Hotels want room-service orders, towels and parcels taken to guests' doors at night, when one clerk can't leave the desk. They need a hotel delivery robot: it drives itself along corridors, calls and shares the lifts, keeps the goods locked up, and hands them over when the guest answers. It works indoors on tile and carpet, among children, trolleys and luggage. Staff must be able to stop it, push it aside and wipe it down.

Hotel groups choose it from a catalogue and expect a clean, finished look and repairs on site.

It must use the wall dock that hotels already have. This gives 29.4 V DC and up to 8 A through two sprung contacts, 78 and 100 mm above the floor, on a nose 30 mm deep that spans 68 to 110 mm in height. Lifts take their calls by 433 MHz radio.

The maker runs a general workshop with assembly benches, and buys from the usual trade suppliers of sheet, machined, cast, formed, moulded and printed parts, finishing, electronics and standard components.

| Need | Target or limit |
|---|---|
| Volume | 1,500 a year |
| Goods | 10 kg; a carton 220 wide, 200 high, 230 mm deep |
| Height of the goods' floor | 550 to 750 mm |
| Circle swept when turning on the spot | 600 mm at most |
| Height | 1,100 mm at most |
| Mass, empty | 55 kg at most |
| Speed | 0.8 m/s at least |
| Stop from full speed on the level | within 0.5 m |
| Sills; ramps | 10 mm; 1 in 12 |
| Running time; recharge | 8 h; 6 h at most |
| Door | opens within 4 s; closing edge pushes 60 N at most |
| Hand resting on top | 100 N |
| Spilt drink held | 0.5 litre |

The designer's answer:

**What the corridor asks**

1. *Load cases.* I plan for 46 kg empty and 56 kg loaded. A 1 in 12 ramp then pulls back with 56 × 9.81 × 0.083 = 46 N. A sill lifts the leading wheels 10 mm. If the robot grounds on an edge, its underside may carry all 550 N.

**Turning inside 600 mm**

2. *Drive on the middle axle.* Two driven wheels stand 380 mm apart in the middle of a round body of 250 mm radius, with two casters ahead and two behind. A driven axle 150 mm behind the middle would sweep 150 + 264 = 414 mm, a circle of 828 mm. Mine sweeps 528 mm, bumper included.

3. *Casters.* They are 75 mm, at 171 mm radius. With 20 mm of trail they reach 229 mm, inside the skirt's opening of 231.5 mm. A 100 mm wheel with the same trail would reach 241 mm and foul it.

4. *Sprung drive wheels.* With six wheels on a stiff frame, the drive wheels would hang free at the foot of a ramp. There they need 157 × 0.083 / 2 = 6.5 mm of travel; they have 15 mm each way. Each milled aluminium carrier slides on two 12 mm ground posts in long ball bushes. A 12.7 mm steel roll bar makes both carriers rise together, so the body leans on the 380 mm track and not only on casters 136 mm apart.

5. *Grip and torque.* Each spring gives 1.93 N/mm × 20.65 mm = 40 N. Four springs and about 8 kg of motors and carriers put 240 N on the tyres. At a friction of 0.6 they pull 144 N. The 6.5 inch hub motors give 2 × 7 / 0.0825 = 170 N, so grip is the limit and a gearbox would add nothing. Their brakes hold 2 × 6 / 0.0825 = 145 N against the ramp's 46 N. Staff hold the release button to free them and push the robot aside; with an empty battery they stay on, so a release by hand must be worked out.

**A door that needs no room**

6. *It turns about the body's upright axis.* A hinged door of this width would swing 300 mm into the corridor. A lifting one needs its own height, about 290 mm, above the opening, where there are 81 mm. The curved polycarbonate door turns 100° inside the body's outline.

7. *Drive at the rim.* A 24-tooth pinion meets a curved rack on a 344-tooth circle, a ratio of 14.3. A 90 rpm gearmotor turns the door at 38°/s. A current limit holds it to 7 N m, or 7 / 0.198 = 35 N at the upright closing edge, and a contact edge there reverses it at a touch. A motor on the pivot would need all 7 N m; this one gives 0.49. A ball bearing carries the door's top, and four rollers in a track guide its foot.

8. *Lock.* A sprung bolt enters the rack by 4 mm when the door is shut. Without current it stays locked. What pull the bolt and the rack withstand is to be tested.

9. *Door behind, sensors ahead.* The robot turns round to present the bin. The side opposite the door is then free for the frame, scanner and camera.

**A frame round two large gaps**

10. *Frame and covers are separate.* The door opening takes 100° of the upper body, and the scan slot cuts its front half. A load-bearing shell would be weakest at both. Steel decks stand on turned pillars and sawn 20 mm aluminium profiles, and no cover is part of that frame.

11. *Head.* The top bracket is screwed to two uprights and down on the door's pivot. A hand on the cap therefore doesn't load a 170 mm cantilever.

12. *Bin.* Its floor is at 627 mm. A loose tray, 22 mm deep inside, catches spills, and the deck below has no air ways over the computers.

**Seeing, stopping and charging**

13. *Stairs.* Two distance sensors, 178 mm high and dipped 20°, see the floor 545 mm ahead of the casters' contact. A stop at 1.5 m/s² from 1 m/s takes 333 mm, and 0.1 s of delay adds 100 mm.

14. *People.* A laser scanner, two depth cameras and three ultrasonic sensors slow the robot to 0.15 m/s near obstacles. The bumper trips after 2 mm and gives 14 mm more; a stop at 1.5 m/s² from 0.15 m/s takes 7.5 mm, so the drive must react within 6.5 / 150 = 0.04 s.

15. *Battery.* 25.9 V × 30 Ah = 777 Wh. Using 90% at 80 W gives 8.7 h. It charges at the dock's 29.4 V through two plated brass strips on the skirt.

**How it is made at 1,500 a year**

- Covers, bin, door, track and rack: injection moulded. Thermoformed covers would lack the bosses, ribs and exact inner flats that seat them. Most walls are 2.5 to 3.7 mm, with draft; holes across the pull are drilled.
- Decks, rails and brackets: laser cut, and bent where needed. Most are 3 mm sheet, which takes an M3 thread without nuts.
- Pillars, spacers, pins and rollers: turned from bar.
- Bought: hub motors, casters, battery, gearmotor, lock, sensors, computers, screen, bushes and bearings.
- Cables: beside the bin they rise on the side that the door never passes. Motor leads have loops for the wheel travel, and the door edge's lead lies in half a turn round the pivot.

**Order of assembly**

1. Base plate, posts, battery holder, caster plates with driver and power board, pillars.
2. Roll bar and carriers over the posts; springs; motors from below; chassis deck.
3. Base band, light ring, scanner, shelf with computers, sill.
4. Bin deck with lock, motor and track; rack and bin.
5. The head, built aside with door and cap, then lowered on.
6. U panel, side rails, shells and cheeks. Magnetic strips hide their screws.
7. From below: casters, the skirt on a 6° bayonet turn, battery and hatch.

**Service:** battery, casters and motors come out downward, with the robot on a stand. The cap's screws are reached through the open bin.

**Check against the brief**

The model below doesn't yet have the larger battery, the wider base, the ballast and the safety-rated scanner that are named from here on; all four must be worked out and made before its release.

| Target | Verdict |
|---|---|
| Volume | the processes suit it; whether the benches can assemble 1,500 a year isn't shown, and the hours for one robot must be worked out |
| 10 kg | frame and bin strength to be tested |
| Carton | met: at 220 mm wide, about 250 deep and 220 high are free |
| Goods' floor | met: about 630 mm |
| Turning circle; height | met: 528 mm, or 588 mm with the wider base; 997 mm |
| Mass | met as drawn: 46 kg; the wider base, battery, scanner and ballast may together add 9 kg at most, which must be worked out |
| Speed | met: 1.0 m/s |
| Stop | met by calculation: 0.28 m at 1.8 m/s², 0.38 m with 0.1 s of delay |
| Sill | to be tested; taken at 0.3 m/s, since slow tyres may slip on a smooth floor |
| Ramp | met by calculation: 46 N needed; at the ramp's foot, with the wheels 6.5 mm down, (240 - 4 × 1.93 × 6.5) × 0.6 = 114 N of grip; with the wider base they are 187 × 0.083 / 2 = 7.8 mm down, which leaves 108 N |
| Running time | met by calculation with a new battery: 8.7 h; missed once it has lost more than 8% of its capacity. The pack must grow to 35 Ah: at 80% of capacity, 907 × 0.8 × 0.9 / 80 = 8.2 h, at the cost of about 5.4 h of charging and a bay longer by one row of cells, for which caster plates and roll bar must move out with the casters; the 80 W are to be measured |
| Recharge | about 4.6 h, or 5.4 h with 35 Ah, to be tested |
| Door | opening met by calculation: 100 / 38 = 2.6 s. Push at standstill met by calculation: 35 N at the upright edge, and 7 / 0.14 = 50 N at the top edge beside the cap, where a limit of 9 N m would allow 64 N; whether the contact edge reverses the door before that is to be tested. The peak at first touch, to which the running motor's inertia adds, isn't shown: it must be worked out, and the door closed more slowly if it passes 60 N |
| Hand on top | to be tested |
| Spill | met by calculation: on the level the tray holds about 1.6 litres; on a 1 in 12 ramp a wedge of 22 × 264 / 2 × 260 mm, about 0.75 litre, stays in, less about 0.1 litre when it lies in the curve of the mouth. A tray 16 mm deep would keep only 16 × 193 / 2 × 260 mm, about 0.4 litre |
| Wall dock | met: strips at 78 and 100 mm; the bumper stands about 20 mm ahead of them, less than the nose's 30 mm, and ends below it at 62 mm |
| Lifts | 433 MHz module fitted; its range from between steel decks is to be tested |
| Wiping down | to be tested, with the hotels' cleaners on the polycarbonate and water at the door's gaps |

Trade-offs, which I accept where I name no change:

- The small footprint makes the robot easy to nod. A push of about 30 N at the cap, along its way, lifts two casters. The base must grow by 30 mm in radius, to a 588 mm circle, with the casters further out. That raises this push only to about 30 × 167 / 137 = 37 N, so a child may still pull it over. This stays open: ballast low in the base, within the 55 kg, must be worked out, and the push that overturns it must be tested.
- From full speed the bumper can only cut the drive. The scanner must be a safety-rated one that stops the wheels without the computer; its room and price are to be worked out.
- The stop button's 40 mm head stands 11 mm above the screen, where a flat palm meets it; a 24 mm head down in the bay would take only fingers. It adds 20 mm to the robot's height, and a hand laid on the cap may stop the robot.
- Skirt and band are whole rings, so battery and fuses can't be reached from the side.
- The light ring's halves meet in visible 0.4 mm joints, on the door face and on the front.
- The door has open gaps and no seal.

design.py (build123d, millimetres) builds the pieces and their assembly, and ends with product, the parts list, where each made piece names the folder of its shop programs. Its other words: bodies: what moves as one, the first standing still; joins: how the copies of a body hold; joints: a tree, each at 0 in the pose drawn; after: joints that move first; holds_by: the pair that keeps a setting, or hand, or load; stops: copies that meet at the end of a range; loops: pins that close a linkage; couples: gears, screws, belts and cables; rolls: how it runs on the floor; springs: their two ends; cables: drawn only; order: each copy with the way it comes from, and how far; show: about six seconds of the product at work; along: threaded on before the wire is fixed; in_place: wound, tied or threaded where it sits; carries: the load of its use; yearly: how many are made in a year; spec: the ratings, loads, sizes and flows of such a product; turn: leaves its place by turning; drives: what moves each axis; tools: tool points with their payload. Part 1 of 4:

FILE: design.py
"""Hotel delivery robot. The door faces -y, the robot drives toward +y, and its right side is +x."""
import functools
import math

from build123d import *


# ---------------------------------------------------------------- outside
BASE_R = 250
SKIRT_Z, SKIRT_TOP, BAND_TOP, RING_TOP = 32, 150, 212, 243
SKIRT_FOOT_R, SKIRT_KNEE = 237.5, (247, 85)
BAND_BELLY, BAND_TOP_R, RING_TOP_R = (248.3, 182), 245.3, 241
WAIST_R, WAIST_Z, TAPER = 211.7, 520, 0.01  # the flare ends at the waist; above it the body is a slim cone
SEAM_Z, SEAM_GAP = 626, 0.6
SLOPE = 0.21  # collar, cap and screen rise so much toward the front
COLLAR_Z, CHEEK_Y, CHEEK_CORNER_R = 887, -143, 45
BEVEL = [(-232, 335), (-213, 374), (-200.5, 407), (-186.5, 447), (-166.5, 517), (-154.5, 571), (-143.5, 632)]  # (y, z) round the U
LIP_R = 200
LIP_LAND = 0.8  # the bevel ends in a land, not in a feather edge
U_PANEL_R, U_PANEL_TOP = 199.5, 624.5
U_OUTLINE = [(0, 392), (52, 408), (88, 442), (124, 515), (142, 575), (151, U_PANEL_TOP)]  # (x, z), lapped by the white shell
WINDOW = [(0, 403), (45, 416.5), (76, 445), (52, 468)]  # (x, z)
BADGE_D, BADGE_Z, BADGE_T = 116, 545, 0.5
DOOR_R, DOOR_SHOULDER_Z, DOOR_SHOULDER_R = 198, 848, 48
DOOR_TOP = DOOR_SHOULDER_Z + DOOR_SHOULDER_R
CAP_FOOT = (204, 875)  # (r, z) at the cap's side
CAP_RIM = (196.5, 935)
CAP_CROWN, CAP_DISH, CAP_BEAD = 8, (155, -2), (183, 1.5)  # height of the crown over the rim, and (r, height) of the hollow and of the rim's flat land
CREASE_R, WELL_BLEND_R, COLLAR_BLEND_R = 10, 3, 1.8
NOTCH_R, NOTCH_Y, NOTCH_RAKE = 142, -75, 0.41  # the cap's brow over the door, and the wings beside it
SCREEN_Y, SCREEN_SEAT_Z = 86, 922
BEZEL = (202, 118, 26)
DISPLAY = (158, 88)
STRIP_W, STRIP_Z0, STRIP_Z1, STRIP_PROUD = 40, 432, 775, 1.8
FRONT_U = [(60, COLLAR_Z + 60 * SLOPE), (88, 904), (112, 898), (137, 876), (153, 842), (167, 804), (183, 770), (216, 736)]  # (y, z)
FRONT_PANEL_OUTLINE = [(0, 728), (70, 738), (118, 768), (152, 835), (180, 900)]  # (x, z)
SLOT_Z0, SLOT_Z1, SLOT_BACK_Y, SLOT_BACK_R = 282, 310, 105, 306  # scan slot

# ---------------------------------------------------------------- walls and stock
WALL, SHELL_WALL, THIN_WALL, STRIP_WALL = 3, 3.7, 2.5, 1.7
COVE_R, THIN_COVE_R, THICK_COVE_R = 1.5, 1.25, 2  # inside corners of the mouldings: half their wall
BLOCK, THICK, PLATE, DECK, SHEET = 9.53, 6.35, 4.76, 3.04, 1.9  # sheet gauges; none takes a thread larger than it is thick, but for locked sensors
BEND_R = {DECK: 3.2, SHEET: 2}
CLEAR = {3: 3.4, 4: 4.5, 5: 5.5, 6: 6.6}  # ISO 273 medium
WIDE = {3: 3.8, 4: 5.5}  # where a bend or a setting needs play
PITCH = {3: 0.5, 4: 0.7, 5: 0.8, 6: 1, 8: 1, 12: 1, 16: 1}  # from M8 up, the fine threads of sensors and buttons
BOSS_D, BOSS_PILOT = 7, 3  # for 3.5 thread-forming screws
DRAFT = math.tan(math.radians(0.6))
SHUT_OFF = 5  # degrees from the pull, where the halves of a mould shut on each other
PARTING = SEAM_GAP / 2
RING_FOOT, SHELL_FOOT = BAND_TOP + PARTING, RING_TOP + SEAM_GAP


def mirrored(*points):
    """Each point, and its twin on the other side."""
    return [(side * x, *rest) for x, *rest in points for side in (1, -1)]


def corners(x, y, at=(0, 0)):
    return [(at[0] + sx * x, at[1] + sy * y) for sy in (1, -1) for sx in (1, -1)]


def polar(r, *angles):
    return [(r * math.cos(math.radians(a)), r * math.sin(math.radians(a))) for a in angles]


def cone_r(z):
    """Radius of the upper body."""
    return WAIST_R - TAPER * (z - WAIST_Z)


# ---------------------------------------------------------------- running gear
WHEEL_R, WHEEL_W, WHEEL_X, AXLE_D, AXLE_FLAT = 82.5, 45, 190, 16, 7  # 6.5 inch hub motor
BRAKE_R, BRAKE_COIL_R = 50, 35  # the lining lies between these radii
POST_X, POST_Y, POST_D, BUMP, DROOP = 145, 42, 12, 15, 15  # the foot and the crest of a 10 degree ramp take 13.5 each
POST_SEAT, POST_SPIGOT = 8, (7.96, 2.5)  # reamed in base plate and deck, and turned on both ends of a post
CARRIER = (32, 116, 62)
SADDLE_W, SADDLE_R, SADDLE_Z, CLAMP_SCREW_Y, CLAMP_TAP = 56, 7, 6.5, 15, 13
BUSH_D, BUSH_L, BUSH_LIP_D = 21, 57, 14  # linear ball bush LM12LUU, and the shoulder that it stops on
SPRING_WIRE, SPRING_D, SPRING_COILS, SPRING_FREE = 2.2, 26, 9, 113
ROLL_BAR_D, ROLL_BAR_Y, ROLL_BAR_BEND_R, ROLL_ARM_X, ROLL_TIP_X = 12.7, -90, 25, 102, 155  # 1/2 inch bar: both wheels rise together, so the body stands on their track
TIP_BUSH, TIP_FLANGE, TIP_PLAY, TIP_SLOT, TIP_RISE = (15.1, 19), (20, 1.2), 0.4, (23.2, 15.2), 19.5  # each tip of the bar runs in a slot so far over the axle
BAR_BLOCK, BAR_BLOCK_X, BAR_SCREW_Y = (16, 32, 9.5), 68, 11  # half of a split pillow block
CASTERS = corners(68, 157)  # as far fore and aft as they swing inside the skirt
CASTER_H, CASTER_WHEEL_R, CASTER_TRAIL, CASTER_TOP, CASTER_HOLE_PITCH = 100, 37.5, 20, (70, 4), 27
CASTER_SWING_R, CASTER_MOUTH = 61, 76  # the way for a caster in the base plate, and its width at the rim
WHEEL_WAY, AXLE_WAY = (52, 170), (60, 50)  # a motor and its clamp drop out through the base plate

# ---------------------------------------------------------------- frame
BASE_PLATE_R, BASE_PLATE_Z = 229, SKIRT_Z - PLATE
EDGE_BREAK = 0.5  # where a hand meets the base plate
PILLAR_D, PILLAR_L = 15.875, 99.5  # 5/8 inch bar
FRONT_PILLARS = [(150, 100), (-150, 100), (0, 200)]
PILLARS = FRONT_PILLARS + [(-x, -y) for x, y in FRONT_PILLARS]
POSTS = corners(POST_X, POST_Y)
CASTER_PLATE_TOP = CASTER_H + THICK
DECK_R, DECK_Z = 232, CASTER_PLATE_TOP + PILLAR_L
DECK_TOP = DECK_Z + DECK
STANDOFFS, STANDOFF_L = mirrored((95, 70), (120, -130)), 102
SHELF_R, SHELF_Z = 218, DECK_TOP + STANDOFF_L
SHELF_TOP = SHELF_Z + DECK
UPRIGHT, UPRIGHT_L, UPRIGHT_TAP = 20, 280, 12  # 20 x 20 profile, slot 6
LOWER_UPRIGHTS = corners(140, 60)
FRONT_UPRIGHT = (62, 158)
UPPER_UPRIGHTS = mirrored((155, -20), FRONT_UPRIGHT)
DOWEL, DOWEL_REACH = (6, 10), 9  # ISO 2338; one stands in a slot of each upright and clocks it
DOWEL_SEAT = DOWEL[0] - 0.02  # reamed in the top plate, from which the dowels hang; in the shelf the zinc makes them tight
BIN_DECK_R, BIN_DECK_Z = 193, SHELF_TOP + UPRIGHT_L
BIN_DECK_TOP = BIN_DECK_Z + DECK
TOP_PLATE_R, TOP_PLATE_Z = 170, BIN_DECK_TOP + UPRIGHT_L
TOP_PLATE_TOP = TOP_PLATE_Z + DECK
LOOM, GROMMET_HOLE_D = (-166, 30), 28
RISERS, CONVERTER_WAY = mirrored((112, 5)), (75, -95)  # grommets
TIE_REACH, TIE_BORE, TIE_FOOT, LOOM_TIE_ANGLE = 23, 21, 3, -50  # from a loom to the screw of its tie
MOTOR_LEAD_D, MOTOR_LEAD_X, CLIP_Y, CLIP_REACH, CLIP_T = 6, 93, 40, 18, 1  # the clips are screwed on through the battery's way

# ---------------------------------------------------------------- how the covers are held
SKIRT_FLANGE_R, SKIRT_LUG_R, SKIRT_LUG_W, SKIRT_LUG_ANGLES = 231.5, 218, 16, (31, 90, 143, 222, 312)
SKIRT_TURN = 6  # degrees from its seat to the notches through which the skirt drops off
SKIRT_BOSS, SKIRT_INSERT = (10, 9), (5, 8)  # for an M4 insert
LAP, SKIRT_TAB, SKIRT_TAB_ANGLES = 4, 8, (30, 150, 210, 330)  # height of a lap, and degrees
DOCK_Y, DOCK_TOP, DOCK_LEAN = 244, 138, 2.5  # flat for the charging contacts and the middle sonar
CONTACT, CONTACT_DROPS, CONTACT_SCREW_X, LEAD_HOLE_D = (76, 12), (38, 60), 28, 11
TERMINAL_X, TERMINAL_T, TERMINAL_REACH = 12, 1, 5  # a ring terminal on the back of each strip, from its screw to its barrel
SONAR_D, SONAR_L, SONAR_Z, SONAR_ANGLES = 18, 17, 122, (52, 128)
BUMPER_R, BUMPER_ZS, BUMPER_HALF, BUMPER_LEAD_ANGLE, BUMPER_HOLE_D = BASE_R + 14, (42, 62), 60, 38, 6  # contact edge round the front
BUMPER_SKIN, BUMPER_SWITCH, BUMPER_CUSHION = 1.5, (9, 2), (15, 14)  # height and depth of its two chambers: it trips after 2 mm and gives 14 more
SKIRT_SOCKET_ANGLE, SKIRT_SOCKET_R, SKIRT_SOCKET, SKIRT_SOCKET_SCREW_X, SKIRT_PLUG_L = 46, 186, (28, 20, 18), 19, 16  # all leads of the skirt end in one plug
LED_WALL_R, LED_Z, LED_W, LED_COUNT = 226.5, 222, 10, 126  # the LEDs stand closer to each other than to the ring, so that it glows evenly
RING_SCREW_R, RING_SCREW_ANGLES, RING_BORE_R = 216, (15, 75, 165, 195, 255, 345), 209
RING_RIB_H, RING_PAD_ANGLE = 3, 2.4  # the rib inside the shells, and the pad on the flange from which the gate is cut
SILL_SPACERS, SCANNER_HOLE_D = mirrored((165, 112)), 54
RECESS, RAIL_INSET, RAIL_W, RECESS_KNEE_Z, RAIL_TOP = 2.6, 4.8, 38, 485, 763
SHELL_SCREW_Y = 11
DOOR_SHELL_SCREWS, CHEEK_SCREWS, FRONT_SHELL_SCREWS = (498, 577), (655, 752), (498, 577, 752)  # heights
MAGNET, MAGNET_HOLE_D, MAGNET_ZS = (5, 4), 9, (535, 705)  # the strips cling to the rails through the shells
NAIL_NOTCH, NAIL_LIP = (14, 5), 0.9  # under the lower end of a strip
TONGUE_Y, CHEEK_TAB_X, CHEEK_TAB_Z = -100, (158, 176), 618
HOOK_X, HOOK_Z, HOOK_PLAY = (171.5, 175.5), (853, 861), 0.5  # holds the cheek's free corner to the cap
RAIL_FOOT_X, RAIL_SCREW_X = 176, 186
U_BRACKET_Y, U_BRACKET_W, U_BOSSES = -162, 198, mirrored((90, 484), (90, 548))
U_BRACKET_SCREWS, U_TABS, U_TAB_W, REAR_CAMERA_Z = mirrored((45, -144)), mirrored((52, U_BRACKET_Y + DECK / 2)), 20, 442
HEAD_Z, HEAD_W, HEAD_FOOT_Z, HEAD_SCREW_ZS = 915, 182, 678, (688, 714)
HEAD_Y = FRONT_UPRIGHT[1] + UPRIGHT / 2
CAP_BOSSES, FRONT_BOSSES = mirrored((30, 48), (80, 68), (54, 118)), mirrored((82, 770), (82, 890))  # those of the cap stand clear of the open door and its arm
CAP_DRIVER_D = 10  # with the door open, a driver reaches the cap's screws through the bin's roof
FLAP_Z, FLAP_W, FLAP_L, FLAP_ANGLE = 852, 92, 42, 25  # tilts the front camera toward the floor
SCREEN_SCREWS, BUTTON_D, BUTTON_Y, BUTTON_X = corners(45, 28), 16, 79, 32  # about the screen's middle
STOP_HEAD, BUTTON_HEAD = (40, 32), (14, 4)  # all three sit in the bay behind the screen; the stop's palm head stands over cap and screen even when pressed
STOP_COLLAR = (19.05, 5)  # 3/4 inch bar, under the stop button
GASKET, GASKET_W, GASKET_T, GASKET_GROOVE = (132, 90, 14), 10, 3, 2  # foam between the screen and the floor of its well

# ---------------------------------------------------------------- bin and door
BIN_W, BIN_H, BIN_BACK_Y, BIN_MOUTH_R, BIN_DRAFT = 280, 245, 135, 187, 1  # 320 deep
BIN_SPACERS, BIN_SPACER_L = mirrored((62, 75), (62, -95)), 24
BIN_PLATE_Z = BIN_DECK_TOP + BIN_SPACER_L
BIN_Z = BIN_PLATE_Z + DECK
LAMP_Z, LAMP_HOLE_X = 795, -35
TRAY_H, TRAY_WALL, TRAY_GAP, TRAY_LEAN, TRAY_FOOT_R = 24, 2, 2, 12, 10  # holds 1.6 litres, and over half a litre on a 1 in 12 ramp
BIN_HOLE_D = 8  # for a lead's plug or a driver
DOOR_AT, DOOR_HALF, DOOR_SWING, DOOR_LIP_R = -90, 50, 100, 115  # degrees about z, and the inner edge of its roof
APRON_R, APRON_TOP, APRON_LEAN = 193.5, 623, 0.015  # the door steps in behind the U panel
DOOR_EDGE_T, DOOR_EDGE_SKIN, DOOR_EDGE_Z, DOOR_EDGE_END_R = 6, 1, 630, 130  # a contact edge up the closing side, round the shoulder and under the brow
DOOR_EDGE_ANGLE, DOOR_EDGE_FOOT, DOOR_EDGE_CHAMBERS = 3, 3, ((2.7, 2.3), (2, 0.4))  # degrees: ahead of the door, bonded inside it, and its switching slit and its cushion
LEAD_CLIP, LEAD_LIFT, LEAD_LOOP_R = (8, 12, 6.5), 4, 32  # the edge's lead lies in half a turn round the pivot, which slackens as the door opens
MODULE, RACK_TEETH, PINION_TEETH, BACKLASH = 1, 344, 24, 0.2
RACK_ENDS, RACK_Z, RACK_FACE, RACK_H, RACK_WALL = (-59, 50), 608, 8, 13, 4.2
PINION_AT = DOOR_AT + (DOOR_SWING + sum(RACK_ENDS)) / 2
TIP_ROOM = 0.2  # the pinion stands so far inside its place, for the play of the rollers
PINION_R = MODULE * (RACK_TEETH - PINION_TEETH) / 2 - TIP_ROOM
PINION_HUB, MOTOR_SHAFT_D, MOTOR_FLAT = (18, 8), 8, 3
MOTOR_HOLES = polar(17.5, 90, 180, 270)  # about its shaft; the fourth lies under the track
GEARBOX, MOTOR_CAN, MOTOR_PILOT, MOTOR_SEAT = (42, 40), (36, 110), (25, 2), 25.2
ROLLER_PATH_R, ROLLER_D, ROLLER_H, ROLLER_ANGLES, PIN_D = 181, 10, 5.5, (-50, -15, 15, 45), 5
PIN_SEAT, PIN_PRESS = 4, 0.04
TRACK_H, TRACK_PLAY, TRACK_LUG_R, TRACK_LUG_ANGLES = 9, 0.3, 165, (-130, -82, -30, 10, 45)
TRACK_PEG, TRACK_SEAT, TRACK_PEG_SPREAD, TRACK_SLOT = (5.9, 2.5), 6, 80, (9, 6.2)  # one peg at the pinion, and one in a slot so many degrees to each side
DOOR_SCREW_ANGLES, DOOR_SCREW_Z = (-38, 0, 38), 616
STOP, STOP_SLEEVE, STOP_ANGLE = (9.525, 22), (9.2, 14, 14), 2.7  # a post in a rubber sleeve, so far past each end of the rack
SWITCH_D, SWITCH_L, SWITCH_GAP = 8, 30, 5  # Hall switches under the track, which see a magnet up to 10 mm off
RACK_MAGNET_ANGLES, RACK_MAGNET_BOSS_D = (-41, 41), 8  # one marks shut, the other open
LOCK, LOCK_NOSE, LOCK_PLUNGER, LOCK_ANGLE = (19, 44), (12, 7), (9, 20), -56.3  # a solenoid under the deck, past the end of the track
BOLT_D, BOLT_STROKE, BOLT_BITE, BOLT_HOLE_D = 6, 6, 4, 8  # its sprung bolt finds the hole in the rack only when the door is shut
ARM_SCREWS, HUB_SCREWS = polar(126, -104, -76), polar(21, 90, 210, 330)
ARM_Z = DOOR_TOP - WALL - DECK
BEARING = (12, 28, 8)  # 6001
BEARING_Z = ARM_Z - BEARING[2]

# ---------------------------------------------------------------- where the electrics sit
BATTERY, BATTERY_PLAY, BATTERY_PAD = (160, 136, 100), 1, 10  # 7 x 6 cells 21700; the hatch squeezes the foam pad by a third
STRAP_W, STRAP_H, STRAP_SCREWS = 60, 102, corners(95, 18)
HATCH, HATCH_SCREWS = (208, 150), corners(95, 54)
BELT_W, BELT_T = 25, 1.2  # hook and loop, round battery and holder
PAD_OUTLINE = (BATTERY[0] - 14, STRAP_W - 4, 5)
DRIVER_AT, DRIVER_HOLES = (0, 128), (72, 36)
BOARD_T, BOARD_LIFT, BOARD_CORNER_R = 1.6, 15, 3
POWER_BOARD, POWER_BOARD_AT, POWER_BOARD_HOLES = (180, 80), (0, -147), (70, 35)
POWER_PLUGS = {"battery": (-78, 18), "wheels": (8, 18), "charge": (-43, -30), "converter": (-21, -28), "body": (36, -33), "on": (-11, -10), "stop": (3, -10), "release": (78, -18),
               "safety": (78, 14)}  # on the board
BODY_BOARD, BODY_BOARD_AT, BODY_BOARD_HOLES = (130, 90), (0, 52), (60, 40)
SENSOR_PLUGS = ("shut", "edge", "left cliff", "rear left cliff", "rear right cliff", "right cliff", "open")
BODY_PLUGS = {"supply": (-58, 11.5), "door": (-34, -37), "lock": (-41, 38), "fan": (-10, -37), "lamp": (8, -37), "ring": (26, -37), "computer": (58, -1), "wheels": (58, 15), "skirt": (58, -22),
              **{name: (-30 + 12 * k, 38) for k, name in enumerate(SENSOR_PLUGS)}}  # on the board
CONVERTER_AT, CONVERTER_SCREW_X = (0, -60), 44
COMPUTER_AT, COMPUTER_HOLES = (0, -60), (81, 40)
ROUTER_AT, ROUTER_SCREW_X, RADIO_AT = (0, 150), 51, (112, -92)
SPEAKERS, SPEAKER_SCREW_X = mirrored((112, 135)), 30
FAN_AT, FAN_HOLE_PITCH = (0, -172), 25
SCANNER_AT, SCANNER_Z, SCANNER_HOLES, SCANNER_FEET = (0, 168), 249, 20, (52, 16)
CLIFF_D, CLIFF_L = 12, 32
CLIFF_ANGLES, CLIFF_R, CLIFF_Z, CLIFF_DIP = (70, 110), 238, 178, 20  # they see the floor outside the wheels, 545 ahead of the casters; a stop from 1 m/s takes 335, and 0.1 s of delay 100 more
CLIFF_SEAT, CLIFF_SCREW_R, CLIFF_SCREW_Y, CLIFF_LEG_R, CLIFF_WINDOW_D = 14, 203, 9, 216, 16
REAR_CLIFF_SENSORS = mirrored((25, -213))  # 76 ahead of the casters when it backs off its dock at 0.2 m/s
CLIFF_CLIP_Y, CLIFF_CLIP_RUN = -220, 15  # a clip under the deck holds each of their leads off the caster plate's edge
CAMERA, CAMERA_SCREW_X = (90, 25, 25), 22.5

STANDING = (Align.CENTER, Align.CENTER, Align.MIN)
HANGING = (Align.CENTER, Align.CENTER, Align.MAX)
FLIP = Rot(180, 0, 0)
SCREEN_TILT = math.degrees(math.atan(SLOPE))
SCREEN_SEAT = Pos(0, SCREEN_Y, SCREEN_SEAT_Z + SLOPE * SCREEN_Y) * Rot(SCREEN_TILT, 0, 0)
DOCK = Pos(0, DOCK_Y, DOCK_TOP) * Rot(-90 - DOCK_LEAN, 0, 0)  # z out of the flat, y down it
FLAP = Pos(0, HEAD_Y + DECK / 2, FLAP_Z) * Rot(-90 - FLAP_ANGLE, 0, 0) * Pos(0, 24, DECK / 2)
PINION_PLACE = Rot(0, 0, PINION_AT) * Pos(PINION_R, 0, 0)
BIN_PLACE = Pos(0, -BIN_MOUTH_R, BIN_Z) * Rot(-BIN_DRAFT, 0, 0)  # levels its floor


def radial(angle, r, z):
    """A place on a radius, with its z pointing outward."""
    return Rot(0, 0, angle) * Pos(r, 0, z) * Rot(0, 90, 0)


def rail_face(z, y=0, depth=0):
    """A place on the seat of the right side rail, or so deep behind it, with its z pointing outward."""
    return Pos(cone_r(z) - RAIL_INSET, y, z) * Rot(0, 90 - math.degrees(math.atan(TAPER)), 0) * Pos(0, 0, -depth)


def drill(d, points, depth=None):
    with Locations(*points):
        Hole(d / 2, depth)


def folded(plane, t, *points):
    """The section of a sheet that is bent along these mid-thickness corners."""
    with BuildSketch(plane) as section:
        with BuildLine():
            FilletPolyline(*points, radius=BEND_R[t] + t / 2)
        trace(line_width=t)
    return section.sketch


def nearest(shapes, *points):
    return [shapes.sort_by_distance(point)[0] for point in points]


def slab(x0, x1, y0, y1, z0, z1):
    return Solid.make_box(x1 - x0, y1 - y0, z1 - z0, Plane((x0, y0, z0)))


def taper(place, d, length, grows=1):
    """A drafted boss or cored hole: d across at the place, growing or shrinking along its z."""
    return Solid.make_cone(d / 2, d / 2 + grows * DRAFT * length, length).moved(place)


# ================================================================ covers
@functools.cache
def skin(inset=0):
    """The flared body, or the room so far inside it."""
    with BuildPart() as body:
        with BuildSketch(Plane.XZ):
            with BuildLine():
                cone = Line((cone_r(1000) - inset, 1000), (WAIST_R - inset, WAIST_Z))
                flare = TangentArc(cone @ 1, (RING_TOP_R - inset, RING_TOP), tangent=cone % 1)
                Polyline(flare @ 1, (RING_TOP_R - inset, SKIRT_TOP), (0, SKIRT_TOP), (0, 1000), cone @ 0)
            make_face()
        revolve()
    return body.part


def side_view(curve, *rest):
    """All that lies inside an outline in (y, z)."""
    with BuildPart() as prism:
        with BuildSketch(Plane.YZ):
            with BuildLine():
                Spline(*curve)
                Polyline(curve[-1], *rest, curve[0])
            make_face()
        extrude(amount=300, both=True)
    return prism.part


@functools.cache
def strip_floor():
    """All that lies outside the floor of the right side's groove."""
    foot = cone_r(STRIP_Z0) + 2
    floor = [(cone_r(z) - RECESS - DRAFT * SHELL_SCREW_Y, z) for z in (STRIP_Z1 + 80, RECESS_KNEE_Z)] + [(foot, STRIP_Z0 - 10), (foot, STRIP_Z0 - 80)]
    with BuildPart() as outside:
        with BuildSketch(Plane.XZ):
            Polygon(*floor, (330, floor[-1][1]), (330, floor[0][1]), align=None)
        extrude(amount=80, dir=(DRAFT, 1, 0))
        mirror(about=Plane.XZ)
    return outside.part


@functools.cache
def strip_bed(grow=0):
    """The groove on the right side that takes the shell screws and their cover strip."""
    with BuildPart() as bed:
        with BuildSketch(Plane.YZ.offset(190)):
            with Locations((0, (STRIP_Z0 + STRIP_Z1) / 2)):
                SlotOverall(STRIP_Z1 - STRIP_Z0 + 2 * grow, STRIP_W + 2 * grow, rotation=90)
        extrude(amount=130)
        add(strip_floor(), mode=Mode.INTERSECT)
    return bed.part


@functools.cache
def rail_seat():
    """The flat inside the right side of the shells, which lies on the rail."""
    with BuildPart() as seat:
        with BuildSketch(Plane.XZ):
            inset, foot = RAIL_INSET - DRAFT * (RAIL_W / 2 - 3), STRIP_Z0 - 10
            Polygon((cone_r(RECESS_KNEE_Z) - inset, RECESS_KNEE_Z), (cone_r(STRIP_Z0) - 0.2, foot), (230, foot), (230, STRIP_Z1 + 12), (cone_r(STRIP_Z1) - 3, STRIP_Z1 + 12),
                    (cone_r(STRIP_Z1) - inset, STRIP_Z1), align=None)
        extrude(amount=45, dir=(-DRAFT, 1, 0))
        mirror(about=Plane.XZ)
        add(skin(2), mode=Mode.INTERSECT)
    return seat.part


def both_sides(shape):
    return [shape, shape.rotate(Axis.Z, 180)]


def shell_screw_places(heights, y, depth=0):
    return [turn * rail_face(z, side * y, depth) for z in heights for turn, side in ((Rot(0, 0, 0), 1), (Rot(0, 0, 180), -1))]


def shell_ribs(xs, z0, z1, way):
    """Upright ribs, 5 deep, inside a half shell that faces +y or -y."""
    with BuildPart() as ribs:
        for x in xs:
            root = math.sqrt(WAIST_R**2 - x**2)
            with BuildSketch(Plane.XY.offset(z0)):
                Polygon(*[(x + side * (0.9 + DRAFT * dy), way * (root + dy)) for side, dy in ((-1, -20), (1, -20), (1, 45), (-1, 45))][::way], align=None)
            extrude(amount=z1 - z0)
        add(skin(2), mode=Mode.INTERSECT)
        add(skin(SHELL_WALL + 5), mode=Mode.SUBTRACT)
    return ribs.part


@functools.cache
def door_shell_room():
    with BuildPart() as room:
        add(skin(SHELL_WALL))
        add(side_view([(y + 3.4, z - 1.2) for y, z in BEVEL], (BEVEL[-1][0] + 3.4, 700), (100, 700), (100, 100), (-260, 100), (-260, BEVEL[0][1] - 1.2)), mode=Mode.INTERSECT)
        fillet(room.edges(Select.NEW).filter_by(lambda e: e.center().Z < 690), THICK_COVE_R)
        with Locations((0, 0, SKIRT_TOP + 10)):
            Cylinder(LIP_R, 530, align=STANDING)
    return room.part


def u_opening():
    """All inside the edge of the U, where the bevel has come down to its land."""
    with BuildPart() as plug:
        with Locations((0, -LIP_LAND, SHELL_FOOT)):
            Cylinder(LIP_R, SEAM_Z - SHELL_FOOT, align=STANDING)
        add(side_view(BEVEL, (-260, BEVEL[-1][1]), (-260, BEVEL[0][1])), mode=Mode.INTERSECT)
    with BuildPart() as opening:
        extrude(plug.faces().filter_by(GeomType.EXTRUSION)[0].moved(Pos(0, -WALL, 0)), amount=2 * WALL, dir=(0, 1, 0))
    return opening.part


@functools.cache
def door_shell_moulding():
    top = SEAM_Z - SEAM_GAP / 2
    with BuildPart() as shell:
        add(skin())
        add(side_view(BEVEL, (-PARTING, BEVEL[-1][1]), (-PARTING, SHELL_FOOT), (-260, SHELL_FOOT), (-260, BEVEL[0][1])), mode=Mode.INTERSECT)
        split(bisect_by=Plane.XY.offset(top), keep=Keep.BOTTOM)
        add(skin(1.9) & slab(-260, 260, TONGUE_Y, -PARTING, top, top + LAP))  # tongue for the cheeks
        add(door_shell_room(), mode=Mode.SUBTRACT)
        add(u_opening(), mode=Mode.SUBTRACT)
        add(both_sides(rail_seat())[0] & slab(0, 260, -60, -PARTING, 0, top))
        add(both_sides(rail_seat())[1] & slab(-260, 0, -60, -PARTING, 0, top))
        add(shell_ribs((-60, 0, 60), 262, 335, -1))
        add(both_sides(strip_bed(0.4)), mode=Mode.SUBTRACT)
    return shell.part


def make_door_shell():
    with BuildPart() as shell:
        add(door_shell_moulding())
        drill(CLEAR[4], shell_screw_places(DOOR_SHELL_SCREWS, -SHELL_SCREW_Y), 8)
        drill(MAGNET_HOLE_D, shell_screw_places(MAGNET_ZS[:1], -SHELL_SCREW_Y), 8)
    return shell.part


def collar_edges(shell):
    """The outer edges where the white shells stand proud of cap, door and front window."""
    return [edge for edge in shell.edges() if (v := edge @ 0.5).Z > 700 and abs(v.Y) > STRIP_W / 2 + 1 and abs(math.hypot(v.X, v.Y) - cone_r(v.Z)) < 0.02]


@functools.cache
def front_shell_moulding():
    with BuildPart() as shell:
        add(skin())
        add(skin(SHELL_WALL), mode=Mode.SUBTRACT)
        add(both_sides(rail_seat()))
        add(shell_ribs((-90, -30, 30, 90), 335, 690, 1))
        add(side_view(FRONT_U, (260, FRONT_U[-1][1]), (260, SLOT_Z1), (PARTING, SLOT_Z1), (PARTING, COLLAR_Z + PARTING * SLOPE)), mode=Mode.INTERSECT)
        add(both_sides(strip_bed(0.4)), mode=Mode.SUBTRACT)
        fillet(collar_edges(shell), COLLAR_BLEND_R)
    return shell.part


def make_front_shell():
    with BuildPart() as shell:
        add(front_shell_moulding())
        drill(CLEAR[4], shell_screw_places(FRONT_SHELL_SCREWS, SHELL_SCREW_Y), 8)
        drill(MAGNET_HOLE_D, shell_screw_places(MAGNET_ZS, SHELL_SCREW_Y), 8)
    return shell.part


def cheek_rib(xs, zs):
    """A drafted bar along +y, from the inside of the cheek."""
    root = -math.sqrt((WAIST_R - SHELL_WALL) ** 2 - xs[0] ** 2)
    with BuildPart() as rib:
        with BuildSketch(Plane((sum(xs) / 2, root, sum(zs) / 2), x_dir=(-1, 0, 0), z_dir=(0, 1, 0))):
            Rectangle(xs[1] - xs[0] + 0.3, zs[1] - zs[0] + 0.3)
        extrude(amount=50, taper=0.75)
        add(skin(SHELL_WALL - 1), mode=Mode.INTERSECT)
    return rib.part


@functools.cache
def cheek_moulding():
    """The right cheek."""
    foot, lip_top = SEAM_Z + SEAM_GAP / 2, 815
    with BuildPart() as lip:
        add(skin(1) & slab(0, 260, CHEEK_Y - 2, CHEEK_Y + WALL, foot - 2, lip_top))
        with Locations((0, 0, foot - 2)):
            Cone(LIP_R, cone_r(lip_top) - SHELL_WALL - 0.6, lip_top - foot + 2, align=STANDING, mode=Mode.SUBTRACT)
    with BuildPart() as tab:  # hangs behind the door shell's edge
        add(cheek_rib((CHEEK_TAB_X[0] - 1, CHEEK_TAB_X[1] + 1), (foot - 2, foot + WALL)) & slab(0, 260, -200, 0, foot, 700))
        add(skin(SHELL_WALL + 0.4) & slab(*CHEEK_TAB_X, -200, 0, CHEEK_TAB_Z, foot))
        add(skin(SHELL_WALL + 0.4 + THIN_WALL), mode=Mode.SUBTRACT)
    with BuildPart() as hook:
        add(cheek_rib(HOOK_X, HOOK_Z))
        Cylinder(LIP_R, 1000, align=STANDING, mode=Mode.SUBTRACT)
    with BuildPart() as cheek:
        add(skin() & slab(0, 260, -200, 20, 600, 950))
        add(skin(SHELL_WALL), mode=Mode.SUBTRACT)
        add(rail_seat() & slab(0, 260, -60, 10, SEAM_Z + LAP + 2, 950))
        add(lip.part)
        with BuildSketch(Plane.YZ) as outline:
            Polygon((CHEEK_Y, foot), (-PARTING, foot), (-PARTING, COLLAR_Z - SLOPE * PARTING), (CHEEK_Y, COLLAR_Z + SLOPE * CHEEK_Y), align=None)
            fillet(outline.vertices().group_by(Axis.X)[0].sort_by(Axis.Y)[-1], CHEEK_CORNER_R)
        extrude(amount=300, mode=Mode.INTERSECT)
        add(skin(1.7) & slab(0, 260, TONGUE_Y - 1, 5, 600, SEAM_Z + LAP + 0.3), mode=Mode.SUBTRACT)  # rebate over the tongue
        add([tab.part, hook.part])
        add(strip_bed(0.4), mode=Mode.SUBTRACT)
        fillet(collar_edges(cheek), COLLAR_BLEND_R)
    return cheek.part


def make_right_cheek():
    with BuildPart() as cheek:
        add(cheek_moulding())
        drill(CLEAR[4], [rail_face(z, -SHELL_SCREW_Y) for z in CHEEK_SCREWS], 8)
        drill(MAGNET_HOLE_D, [rail_face(MAGNET_ZS[1], -SHELL_SCREW_Y)], 8)
    return cheek.part


def make_left_cheek():
    with BuildPart() as cheek:
        add(make_right_cheek())
        mirror(about=Plane.YZ, mode=Mode.REPLACE)
    return cheek.part


MAGNETS = [rail_face(z, y) for z in MAGNET_ZS for y in (SHELL_SCREW_Y, -SHELL_SCREW_Y)]


def nail_notch():
    width, height = NAIL_NOTCH
    return skin(NAIL_LIP - STRIP_PROUD) & slab(190, 230, -width / 2, width / 2, STRIP_Z0 - 1, STRIP_Z0 + height)


@functools.cache
def make_side_strip():
    with BuildPart() as strip:
        with BuildSketch(Plane.YZ.offset(205)):
            with Locations((0, (STRIP_Z0 + STRIP_Z1) / 2)):
                SlotOverall(STRIP_Z1 - STRIP_Z0, STRIP_W, rotation=90)
        extrude(amount=20, taper=0.75)
        add(strip_floor(), mode=Mode.INTERSECT)
        add(skin(-STRIP_PROUD), mode=Mode.INTERSECT)
        with BuildPart(mode=Mode.SUBTRACT):  # hollow over the screw heads
            with BuildSketch(Plane.YZ.offset(190)):
                with Locations((0, (STRIP_Z0 + STRIP_Z1) / 2)):
                    SlotOverall(STRIP_Z1 - STRIP_Z0 - 2 * STRIP_WALL, STRIP_W - 2 * STRIP_WALL, rotation=90)
            extrude(amount=60)
            add(skin(STRIP_WALL - STRIP_PROUD), mode=Mode.INTERSECT)
        add(nail_notch(), mode=Mode.SUBTRACT)
        with Locations(*[place * Pos(0, 0, MAGNET[1]) for place in MAGNETS]):  # seats of the magnets
            Cylinder(MAGNET[0] / 2 + 0.5, 1.2, align=STANDING)
    return strip.part


@functools.cache
def skirt_body(inset=0):
    with BuildPart() as body:
        with BuildSketch(Plane.XZ):
            with BuildLine():
                FilletPolyline((0, SKIRT_Z + inset), (SKIRT_FOOT_R - 0.84 * inset, SKIRT_Z + inset), (SKIRT_KNEE[0] - inset, SKIRT_KNEE[1]), (BASE_R - inset, SKIRT_TOP), radius=(8 - inset, 300))
                Polyline((BASE_R - inset, SKIRT_TOP), (0, SKIRT_TOP), (0, SKIRT_Z + inset))
            make_face()
        revolve()
        add(slab(-100, 100, -inset, 120, -inset, 40).moved(DOCK), mode=Mode.SUBTRACT)
    return body.part


SKIRT_LUGS = polar(SKIRT_LUG_R, *SKIRT_LUG_ANGLES)


@functools.cache
def skirt_moulding():
    with BuildPart() as skirt:
        add(skirt_body())
        add(skirt_body(WALL), mode=Mode.SUBTRACT)
        for angle in SKIRT_TAB_ANGLES:  # tabs inside the band, between which both rings can give
            with BuildSketch(Plane.XZ.rotated((0, 0, angle - SKIRT_TAB / 2))):
                Polygon((BASE_R - WALL, SKIRT_TOP), (BASE_R - 1.7, SKIRT_TOP), (BASE_R - 2, SKIRT_TOP + LAP), (BASE_R - WALL + 0.1, SKIRT_TOP + LAP), align=None)
            revolve(revolution_arc=SKIRT_TAB)
        with BuildSketch(Plane.XY.offset(SKIRT_Z)):  # the opening, less its lugs
            Circle(SKIRT_FLANGE_R)
            for angle in SKIRT_LUG_ANGLES:
                with Locations(*polar(SKIRT_LUG_R + 10, angle)):
                    SlotCenterToCenter(20, SKIRT_LUG_W, rotation=angle, mode=Mode.SUBTRACT)
        extrude(amount=WALL + 1, both=True, mode=Mode.SUBTRACT)
        add([taper(Pos(x, y, SKIRT_Z + SKIRT_BOSS[1]) * FLIP, SKIRT_BOSS[0], SKIRT_BOSS[1] - 1) for x, y in SKIRT_LUGS])
        drill(SKIRT_INSERT[0], [(x, y, SKIRT_Z) for x, y in SKIRT_LUGS], SKIRT_BOSS[1] + 1)
    return skirt.part


CONTACT_SCREWS = [DOCK * Pos(x, drop) for drop in CONTACT_DROPS for x in (CONTACT_SCREW_X, -CONTACT_SCREW_X)]
CONTACTS = [DOCK * Pos(0, drop) * Rot(0, 0, turn) for drop, turn in zip(CONTACT_DROPS, (180, 0))]
TERMINALS = [contact * Pos(TERMINAL_X, 0) * FLIP for contact in CONTACTS]
CONTACT_LEAD_HOLES = [contact * Pos(TERMINAL_X + 2, 0) for contact in CONTACTS]
SONARS = [radial(angle, BASE_R - 1, SONAR_Z) for angle in SONAR_ANGLES] + [DOCK * Pos(0, DOCK_TOP - SONAR_Z, -0.3)]


def skirt_r(z):
    """Radius of the skirt below its knee."""
    return SKIRT_FOOT_R + (SKIRT_KNEE[0] - SKIRT_FOOT_R) * (z - SKIRT_Z) / (SKIRT_KNEE[1] - SKIRT_Z)


BUMPER_HOLE = radial(BUMPER_LEAD_ANGLE, skirt_r(sum(BUMPER_ZS) / 2), sum(BUMPER_ZS) / 2)


def make_skirt():
    with BuildPart() as skirt:
        add(skirt_moulding())
        drill(CLEAR[3], CONTACT_SCREWS, 6)
        drill(LEAD_HOLE_D, CONTACT_LEAD_HOLES, 6)
        drill(SONAR_D, SONARS, 8)
        drill(BUMPER_HOLE_D, [BUMPER_HOLE], 6)
    return skirt.part


@functools.cache
def band_moulding():
    foot, ring_seat = SKIRT_TOP + SEAM_GAP, RING_TOP - WALL
    with BuildPart() as band:
        with BuildSketch(Plane.XZ) as section:
            with BuildLine():
                ThreePointArc((BASE_R, foot), BAND_BELLY, (BAND_TOP_R, BAND_TOP))
                Polyline((BAND_TOP_R, BAND_TOP), (LED_WALL_R + 0.2, BAND_TOP), (LED_WALL_R - 0.1, ring_seat), (LED_WALL_R - 1.9, ring_seat), (LED_WALL_R - 2.2, BAND_TOP),
                         (RING_BORE_R + 0.1, BAND_TOP), (RING_BORE_R, DECK_TOP), (BAND_TOP_R - 2.7, DECK_TOP))  # ledge and wall for the LED strip
                inside = ThreePointArc((BAND_TOP_R - 2.7, DECK_TOP), (BAND_BELLY[0] - WALL, BAND_BELLY[1]), (BASE_R - WALL - 0.2, foot + LAP))
                Polyline(inside @ 1, (BASE_R - 1.65, foot + LAP), (BASE_R - 1.45, foot), (BASE_R, foot))
            make_face()
            fillet(nearest(section.vertices(), inside @ 0, (LED_WALL_R, BAND_TOP), (LED_WALL_R - 2, BAND_TOP)), COVE_R)
        revolve()
        with BuildSketch(Plane.YZ.offset(LED_WALL_R)):  # way for the strip's lead
            Polygon((-4, LED_Z), (4, LED_Z), (5, RING_TOP), (-5, RING_TOP), align=None)
        extrude(amount=4, both=True, mode=Mode.SUBTRACT)
        for x, y in polar(RING_SCREW_R, *RING_SCREW_ANGLES):
            add(taper(Pos(x, y, ring_seat) * FLIP, 8.4, ring_seat - BAND_TOP + 1))
            add(taper(Pos(x, y, ring_seat) * FLIP, CLEAR[4], ring_seat - DECK_TOP), mode=Mode.SUBTRACT)
    return band.part


CLIFF_WINDOWS = [radial(angle, BAND_BELLY[0], CLIFF_Z - (BAND_BELLY[0] - CLIFF_R) * math.tan(math.radians(CLIFF_DIP))) for angle in CLIFF_ANGLES]


def make_base_band():
    with BuildPart() as band:
        add(band_moulding())
        drill(CLIFF_WINDOW_D, CLIFF_WINDOWS, 8)
    return band.part


RING_BORE = [(RING_BORE_R - rise * math.tan(math.radians(SHUT_OFF)), RING_TOP + rise) for rise in (-WALL, 0, RING_RIB_H)]  # (r, z)


@functools.cache
def make_light_ring():
    """One half, with its joint on the middle plane."""
    with BuildPart() as ring:
        with BuildSketch(Plane.XZ) as section:
            Polygon((BAND_TOP_R - WALL, RING_FOOT), (BAND_TOP_R - 0.2, RING_FOOT), (RING_TOP_R + 0.2, RING_TOP), (236.4, RING_TOP), (236, RING_TOP + RING_RIB_H), (234.4, RING_TOP + RING_RIB_H), (234.2, RING_TOP),
                    RING_BORE[1], RING_BORE[0], (RING_TOP_R - 2.2, RING_TOP - WALL), align=None)  # flange and rib for the shells
            fillet(nearest(section.vertices(), (RING_TOP_R - WALL, RING_TOP - WALL)), COVE_R)
        revolve()
        split(bisect_by=Plane.YZ.offset(0.2))
        with BuildSketch(Plane.XZ.rotated((0, 0, -RING_PAD_ANGLE / 2))):  # pad for the gate
            Polygon(*[(r + WALL, z) for r, z in RING_BORE[1:]], *RING_BORE[:0:-1], align=None)
        revolve(revolution_arc=RING_PAD_ANGLE)
        drill(CLEAR[4], [(x, y, RING_TOP) for x, y in polar(RING_SCREW_R, *RING_SCREW_ANGLES) if x > 0], 5)
    return ring.part


def slot_back(inset, z0, z1):
    """The drum that the back wall of the scan slot is part of."""
    way = 1 if inset else -1
    return Solid.make_cone(SLOT_BACK_R - inset, SLOT_BACK_R - inset + way * DRAFT * (z1 - z0), z1 - z0, Plane((0, SLOT_BACK_Y - SLOT_BACK_R, z0)))


def slot_wall():
    """That drum with a cove down to the floor of the slot."""
    foot, toe = SLOT_Z0 - 1, SLOT_BACK_R + COVE_R
    with BuildPart() as wall:
        with BuildSketch(Plane((0, SLOT_BACK_Y - SLOT_BACK_R, 0), x_dir=(1, 0, 0), z_dir=(0, -1, 0))):
            with BuildLine():
                cove = Bezier((toe, SLOT_Z0), (SLOT_BACK_R, SLOT_Z0), (SLOT_BACK_R - DRAFT * COVE_R, SLOT_Z0 + COVE_R))
                Polyline(cove @ 1, (SLOT_BACK_R - DRAFT * (SLOT_Z1 - SLOT_Z0), SLOT_Z1), (0, SLOT_Z1), (0, foot), (toe, foot), cove @ 0)
            make_face()
        revolve(axis=Axis((0, SLOT_BACK_Y - SLOT_BACK_R, 0), (0, 0, 1)))
    return wall.part


@functools.cache
def sill_room():
    with BuildPart() as room:
        add(skin(WALL) & slab(-260, 260, -260, 260, RING_TOP - 5, SLOT_Z0 - WALL))
        fillet(room.edges().group_by(Axis.Z)[-1], COVE_R)
    return room.part


@functools.cache
def make_scanner_sill():
    with BuildPart() as sill:
        add(skin() & slab(-260, 260, -260, 260, SHELL_FOOT, SLOT_Z0))
        fillet(sill.edges().group_by(Axis.Z)[-1], 4)
        add(sill_room(), mode=Mode.SUBTRACT)
        with BuildPart():
            add(slot_wall())
            with Locations((0, 0, SLOT_Z0 - 1)):
                Cone(228, 222, SLOT_Z1 - SLOT_Z0 + 1, align=STANDING, mode=Mode.INTERSECT)
        with BuildPart(mode=Mode.SUBTRACT):
            add(slot_back(THIN_WALL, SLOT_Z0 - WALL - 1, SLOT_Z1 + 1))
            with Locations((0, 0, SLOT_Z0 - WALL - 1)):
                Cylinder(229, 40, align=STANDING, mode=Mode.INTERSECT)
        split(bisect_by=Plane.XZ.offset(-PARTING), keep=Keep.BOTTOM)
        drill(SCANNER_HOLE_D, [(*SCANNER_AT, SLOT_Z0)], 5)
        with BuildSketch(Plane.XZ.offset(-SCANNER_AT[1])):  # open to the back, so that it slides off the scanner
            Polygon(*mirrored((SCANNER_HOLE_D / 2 - 1.2, SLOT_Z0 - 5)), *mirrored((SCANNER_HOLE_D / 2 - 0.4, SLOT_Z1 + 1))[::-1], align=None)
        extrude(amount=SCANNER_AT[1] - SLOT_BACK_Y + 10, dir=(0, -1, 0), mode=Mode.SUBTRACT)
        drill(CLEAR[4] + 0.5, [(x, y, SLOT_Z0) for x, y in SILL_SPACERS], 5)
    return sill.part

def door_view(half_outline, top):
    """All behind a symmetric outline in (x, z), on the side of the door."""
    curve = [(-x, z) for x, z in half_outline[:0:-1]] + half_outline
    with BuildPart() as prism:
        with BuildSketch(Plane.XZ):
            with BuildLine():
                Spline(*curve)
                Polyline(curve[-1], *top, *[(-x, z) for x, z in top[::-1]], curve[0])
            make_face()
        extrude(amount=260)
    return prism.part


def window_view(grow=0):
    half, low, high = WINDOW[2][0], WINDOW[0][1], WINDOW[3][1]
    points = [(x + grow * x / half, z + grow * (2 * z - low - high) / (high - low)) for x, z in WINDOW]
    return door_view(points[:3], points[3:])


def drum(outer, inner, z0, z1):
    with BuildPart() as tube:
        with Locations((0, 0, z0)):
            Cylinder(outer, z1 - z0, align=STANDING)
            Cylinder(inner, z1 - z0, align=STANDING, mode=Mode.SUBTRACT)
    return tube.part


def panel_bosses(spots, face_y, way, inner_r):
    """Screw bosses from a bracket's face to the inside of a curved panel, and their pilot holes."""
    places = [Pos(x, face_y, z) * Rot(-90 * way, 0, 0) for x, z in spots]
    reach = math.sqrt(inner_r**2 - spots[0][0] ** 2) - abs(face_y)
    inside = Solid.make_cylinder(inner_r + 1, 1000)
    return [taper(place, BOSS_D, reach + 5) & inside for place in places], [taper(place, BOSS_PILOT, reach - 0.5, -1) for place in places]


@functools.cache
def make_u_panel():
    inner = U_PANEL_R - THIN_WALL
    with BuildPart() as panel:
        add(drum(U_PANEL_R, inner, 380, U_PANEL_TOP))
        add(door_view(U_OUTLINE, [(U_OUTLINE[-1][0], U_PANEL_TOP + 5)]), mode=Mode.INTERSECT)
        add(window_view(), mode=Mode.SUBTRACT)
        bosses, pilots = panel_bosses(U_BOSSES, U_BRACKET_Y, -1, inner)
        add(bosses)
        add(pilots, mode=Mode.SUBTRACT)
    return panel.part


@functools.cache
def make_sensor_window():
    inner = U_PANEL_R - THIN_WALL
    with BuildPart() as window:
        add(drum(U_PANEL_R, inner, 380, 500) & window_view(-0.5))
        add(drum(inner, inner - 1.5, 380, 500) & window_view(5))  # flange for the adhesive
    return window.part


def make_badge():
    """A disc of film, rolled to the U panel."""
    radius, half = U_PANEL_R + BADGE_T / 2, BADGE_D / 2
    rim = [(U_PANEL_R * math.sin(u / radius), BADGE_Z + v) for u, v in polar(half, *range(0, 360, 15))]
    with BuildPart() as seat:
        with BuildSketch(Plane.XZ):
            with BuildLine():
                Spline(*rim, periodic=True)
            make_face()
        extrude(amount=260)
        Cylinder(U_PANEL_R, SEAM_Z, align=STANDING, mode=Mode.INTERSECT)
    with BuildPart() as badge:
        thicken(seat.faces().filter_by(GeomType.CYLINDER)[0], amount=BADGE_T)
    return badge.part


@functools.cache
def make_front_panel():
    inner = CAP_FOOT[0] - THIN_WALL
    with BuildPart() as panel:
        add(drum(CAP_FOOT[0], inner, 700, 950))
        add(door_view(FRONT_PANEL_OUTLINE, [(FRONT_PANEL_OUTLINE[-1][0], 940)]).rotate(Axis.Z, 180), mode=Mode.INTERSECT)
        split(bisect_by=sloped(CAP_FOOT[1] - SEAM_GAP), keep=Keep.BOTTOM)
        bosses, pilots = panel_bosses(FRONT_BOSSES, HEAD_Y + DECK, 1, inner)
        add(bosses)
        add(pilots, mode=Mode.SUBTRACT)
    return panel.part


@functools.cache
def door_drum(inset=0):
    """What the door's skin sweeps, or the room so far inside it."""
    r, apron = DOOR_R - inset, APRON_R - inset
    step_z, foot = APRON_TOP + 0.4 * inset, RACK_Z - 40
    with BuildPart() as body:
        with BuildSketch(Plane.XZ) as section:
            with BuildLine():
                wall = Polyline((0, DOOR_TOP - inset), (0, foot), (apron + APRON_LEAN * (RACK_Z - foot), foot), (apron - APRON_LEAN * (step_z - RACK_Z), step_z), (r, step_z + 5), (r, DOOR_SHOULDER_Z))
                shoulder = TangentArc(wall @ 1, (DOOR_R - DOOR_SHOULDER_R, DOOR_TOP - inset), tangent=(0, 1))
                Line(shoulder @ 1, wall @ 0)
            make_face()
            fillet(nearest(section.vertices(), (apron, step_z), (r, step_z + 5)), COVE_R)
        revolve()
    return body.part


def sector(a0, a1, r0, r1, z0, z1):
    with BuildPart() as block:
        with BuildSketch(Plane.XZ.rotated((0, 0, a0))):
            Polygon((r0, z0), (r1, z0), (r1, z1), (r0, z1), align=None)
        revolve(revolution_arc=a1 - a0)
    return block.part


@functools.cache
def door_moulding():
    with BuildPart() as door:
        add(door_drum())
        add(door_drum(WALL), mode=Mode.SUBTRACT)
        add(sector(DOOR_AT - DOOR_HALF, DOOR_AT + DOOR_HALF, DOOR_LIP_R, 220, RACK_Z, 920), mode=Mode.INTERSECT)
    return door.part


DOOR_SCREWS = [radial(DOOR_AT + a, APRON_R - APRON_LEAN * (DOOR_SCREW_Z - RACK_Z), DOOR_SCREW_Z) for a in DOOR_SCREW_ANGLES]


def make_door():
    with BuildPart() as door:
        add(door_moulding())
        drill(CLEAR[3], DOOR_SCREWS + [(x, y, DOOR_TOP) for x, y in ARM_SCREWS], 5)
    return door.part


def sloped(z):
    """The plane that passes the axis at this height and rises toward the front."""
    return Plane((0, 0, z), x_dir=(1, 0, 0), z_dir=(0, -SLOPE, 1))


@functools.cache
def cap_dome(inset=0):
    """The cap before its notch and pocket: a cone under a sloping, crowned top with a raised rim."""
    lean = (CAP_FOOT[0] - CAP_RIM[0]) / (CAP_RIM[1] - CAP_FOOT[1])
    top = sloped(CAP_RIM[1]).offset(-inset)
    with BuildPart() as lid:
        with BuildSketch(Plane(top.origin, x_dir=top.x_dir, z_dir=-top.y_dir)) as profile:
            with BuildLine():
                crown = TangentArc((0, CAP_CROWN), CAP_DISH, tangent=(1, 0))
                hollow = TangentArc(crown @ 1, CAP_BEAD, tangent=crown % 1)
                Polyline(hollow @ 1, (260, CAP_BEAD[1]), (260, -120), (0, -120), crown @ 0)
            make_face()
            fillet(profile.vertices().sort_by_distance(CAP_BEAD)[0], CREASE_R)
        revolve(axis=Axis(top.origin, top.z_dir))
        with Locations((0, CAP_FOOT[0] * SLOPE * lean, CAP_FOOT[1] - 80)):
            Cone(CAP_FOOT[0] - inset + 80 * lean, CAP_FOOT[0] - inset - 130 * lean, 210, rotation=(0, 0, 90), align=STANDING, mode=Mode.INTERSECT)
        fillet(lid.edges().filter_by(GeomType.ELLIPSE), 6 - inset)
        split(bisect_by=sloped(CAP_FOOT[1] - inset))
    return lid.part


@functools.cache
def cap_notch(grow=0):
    """The drafted cut over the door: a brow concentric with it, and a raked wing each side."""
    back = grow + 3
    y = NOTCH_Y + back * math.hypot(1, NOTCH_RAKE)
    with BuildPart() as notch:
        with BuildSketch(Plane.XY.offset(945)) as plan:
            Polygon((0, y), (-230, y - 230 * NOTCH_RAKE), (-230, -250), (230, -250), (230, y - 230 * NOTCH_RAKE), align=None)
            Circle(NOTCH_R - back, mode=Mode.SUBTRACT)
            fillet(plan.vertices().filter_by(lambda v: abs(v.X) < 150), 22 + back)
        extrude(amount=-130)
        draft(notch.faces().filter_by(lambda f: abs(f.normal_at().Z) < 0.1), Plane.XY.offset(945), -4)
    return notch.part


@functools.cache
def screen_pocket(grow=0):
    """The well for the screen, with a bay behind it for the buttons."""
    flare = 0.73 * grow
    with BuildPart() as pocket:
        with BuildSketch(Plane(SCREEN_SEAT).offset(-grow)) as floor:
            for y, width, depth in ((0, BEZEL[0] + 2, BEZEL[1] + 2), (BUTTON_Y - 20, 90, 66)):
                with Locations((0, y)):
                    RectangleRounded(width + 2 * flare, depth + 2 * flare, 14 + flare)
            fillet(floor.vertices().filter_by(lambda v: abs(v.X) < 60 and 0 < v.Y < BUTTON_Y - 10), 14 - flare)
        extrude(amount=30)
        draft(pocket.faces().filter_by(lambda f: abs(f.normal_at().Z) < 0.5), Plane(SCREEN_SEAT).offset(-grow), -16)
        fillet(pocket.faces().sort_by(Axis(SCREEN_SEAT))[0].edges(), THIN_COVE_R + grow)
    return pocket.part


BUTTONS = [SCREEN_SEAT * Pos(x, BUTTON_Y + 2 - abs(x) / 8) for x in (0, BUTTON_X, -BUTTON_X)]


@functools.cache
def cap_outside():
    with BuildPart() as cap:
        add(cap_dome())
        add(cap_notch(), mode=Mode.SUBTRACT)
        fillet(cap.edges(Select.NEW).filter_by(lambda e: e.center().Z > CAP_FOOT[1] + SLOPE * e.center().Y + 5), 3.5)
        add(screen_pocket(), mode=Mode.SUBTRACT)
        fillet(cap.edges(Select.NEW).filter_by(lambda e: Plane(SCREEN_SEAT).to_local_coords(e @ 0.5).Z > 5), WELL_BLEND_R)
    return cap.part


@functools.cache
def cap_room():
    with BuildPart() as room:
        add(cap_dome(WALL))
        add(cap_notch(WALL), mode=Mode.SUBTRACT)
        fillet(room.edges(Select.NEW).filter_by(lambda e: e.center().Z > CAP_FOOT[1] + SLOPE * e.center().Y + 5), COVE_R)
        add(screen_pocket(WALL), mode=Mode.SUBTRACT)
        fillet(room.edges(Select.NEW).filter_by(lambda e: Plane(SCREEN_SEAT).to_local_coords(e @ 0.5).Z > 2), COVE_R)
    return room.part


@functools.cache
def hook_gaps():
    """A gap in the cap's foot at each side, behind the cheek, whose hook bears on its outer end."""
    x = HOOK_X[1] + HOOK_PLAY + 0.7
    with BuildPart() as gaps:
        with BuildSketch(Plane.XY.offset(HOOK_Z[0] - 8)):
            Polygon((x, -91), (x - 11, -106), (x - 2, -113), (x + 4, -103), (x, -100.5), align=None)
        extrude(amount=HOOK_Z[1] - HOOK_Z[0] + 9.5, dir=(0, 0, 1), taper=3)
        mirror(about=Plane.YZ)
    return gaps.solids()


@functools.cache
def cap_moulding():
    boss_z = HEAD_Z + DECK
    with BuildPart() as cap:
        add(cap_outside())
        add([cap_room(), door_drum(-2.5), *hook_gaps()], mode=Mode.SUBTRACT)
        for x, y in CAP_BOSSES:
            reach = SCREEN_SEAT_Z + SLOPE * y - WALL - boss_z
            add(taper(Pos(x, y, boss_z), BOSS_D, reach + 1.5))
            add(taper(Pos(x, y, boss_z), BOSS_PILOT, reach, -1), mode=Mode.SUBTRACT)
    return cap.part


CAP_HOLES = [(BUTTON_D, BUTTONS), (CLEAR[3], [SCREEN_SEAT * Pos(x, y) for x, y in SCREEN_SCREWS]), (22, [SCREEN_SEAT])]


def make_cap():
    with BuildPart() as cap:
        add(cap_moulding())
        for d, places in CAP_HOLES:
            drill(d, places, 3.5)
    return cap.part


@functools.cache
def make_screen_bezel():
    width, depth, height = BEZEL
    with BuildPart() as bezel:
        with BuildSketch():
            RectangleRounded(width, depth, 13)
        extrude(amount=height, taper=3)
        fillet(bezel.edges().group_by(Axis.Z)[-1], 3)
        with BuildSketch():
            RectangleRounded(width - 2 * THIN_WALL, depth - 2 * THIN_WALL, 13 - THIN_WALL)
        extrude(amount=height - THIN_WALL, taper=3, mode=Mode.SUBTRACT)
        fillet(bezel.faces().filter_by(Plane.XY).sort_by(Axis.Z)[1].edges(), THIN_COVE_R)
        with BuildSketch(Plane.XY.offset(height)):
            RectangleRounded(DISPLAY[0] + 1, DISPLAY[1] + 1, 2)
        extrude(amount=-THIN_WALL, mode=Mode.SUBTRACT)
    return bezel.part


@functools.cache
def bin_body(inset=0):
    """The bin, along +y from the lower edge of its mouth."""
    lean, depth = math.tan(math.radians(BIN_DRAFT)), BIN_MOUTH_R + BIN_BACK_Y + WALL - inset
    with BuildPart() as tub:
        for y in (-20, depth):
            with BuildSketch(Plane((0, y, BIN_H / 2 + WALL), x_dir=(1, 0, 0), z_dir=(0, -1, 0))):
                Rectangle(BIN_W + 2 * (WALL - inset - lean * (y - 65)), BIN_H + 2 * (WALL - inset - lean * y))
        loft(ruled=True)
        fillet([e for e in tub.edges() if e.center().Y > depth - 1 and abs(e.center().X) > 50], 60 - inset)
        fillet([e for e in tub.edges() if e.center().Y > 0 and abs(e.center().Z - BIN_H / 2) > BIN_H / 3], 16 - inset)
    return tub.part


@functools.cache
def bin_moulding():
    with BuildPart() as tub:
        add(bin_body())
        add(bin_body(WALL), mode=Mode.SUBTRACT)
        add(bin_mouth(), mode=Mode.INTERSECT)
        drill(BIN_HOLE_D, [Pos(LAMP_HOLE_X, BIN_MOUTH_R + BIN_BACK_Y, LAMP_Z - BIN_Z) * Rot(90, 0, 0)], 8)
    return tub.part


@functools.cache
def bin_mouth():
    """What the door leaves free for the bin, in the bin's own frame."""
    with BuildPart() as free:
        with BuildSketch(Plane.XZ):
            Polygon((0, BIN_Z - 20), (BIN_MOUTH_R, BIN_Z - 20), (BIN_MOUTH_R, DOOR_SHOULDER_Z + 10), (BIN_MOUTH_R - 16, DOOR_TOP - 6), (0, DOOR_TOP - 6), align=None)
        revolve()
        add(slab(-200, 200, 0, 200, BIN_Z - 20, DOOR_TOP - 6))
    return free.part.moved(BIN_PLACE.inverse())
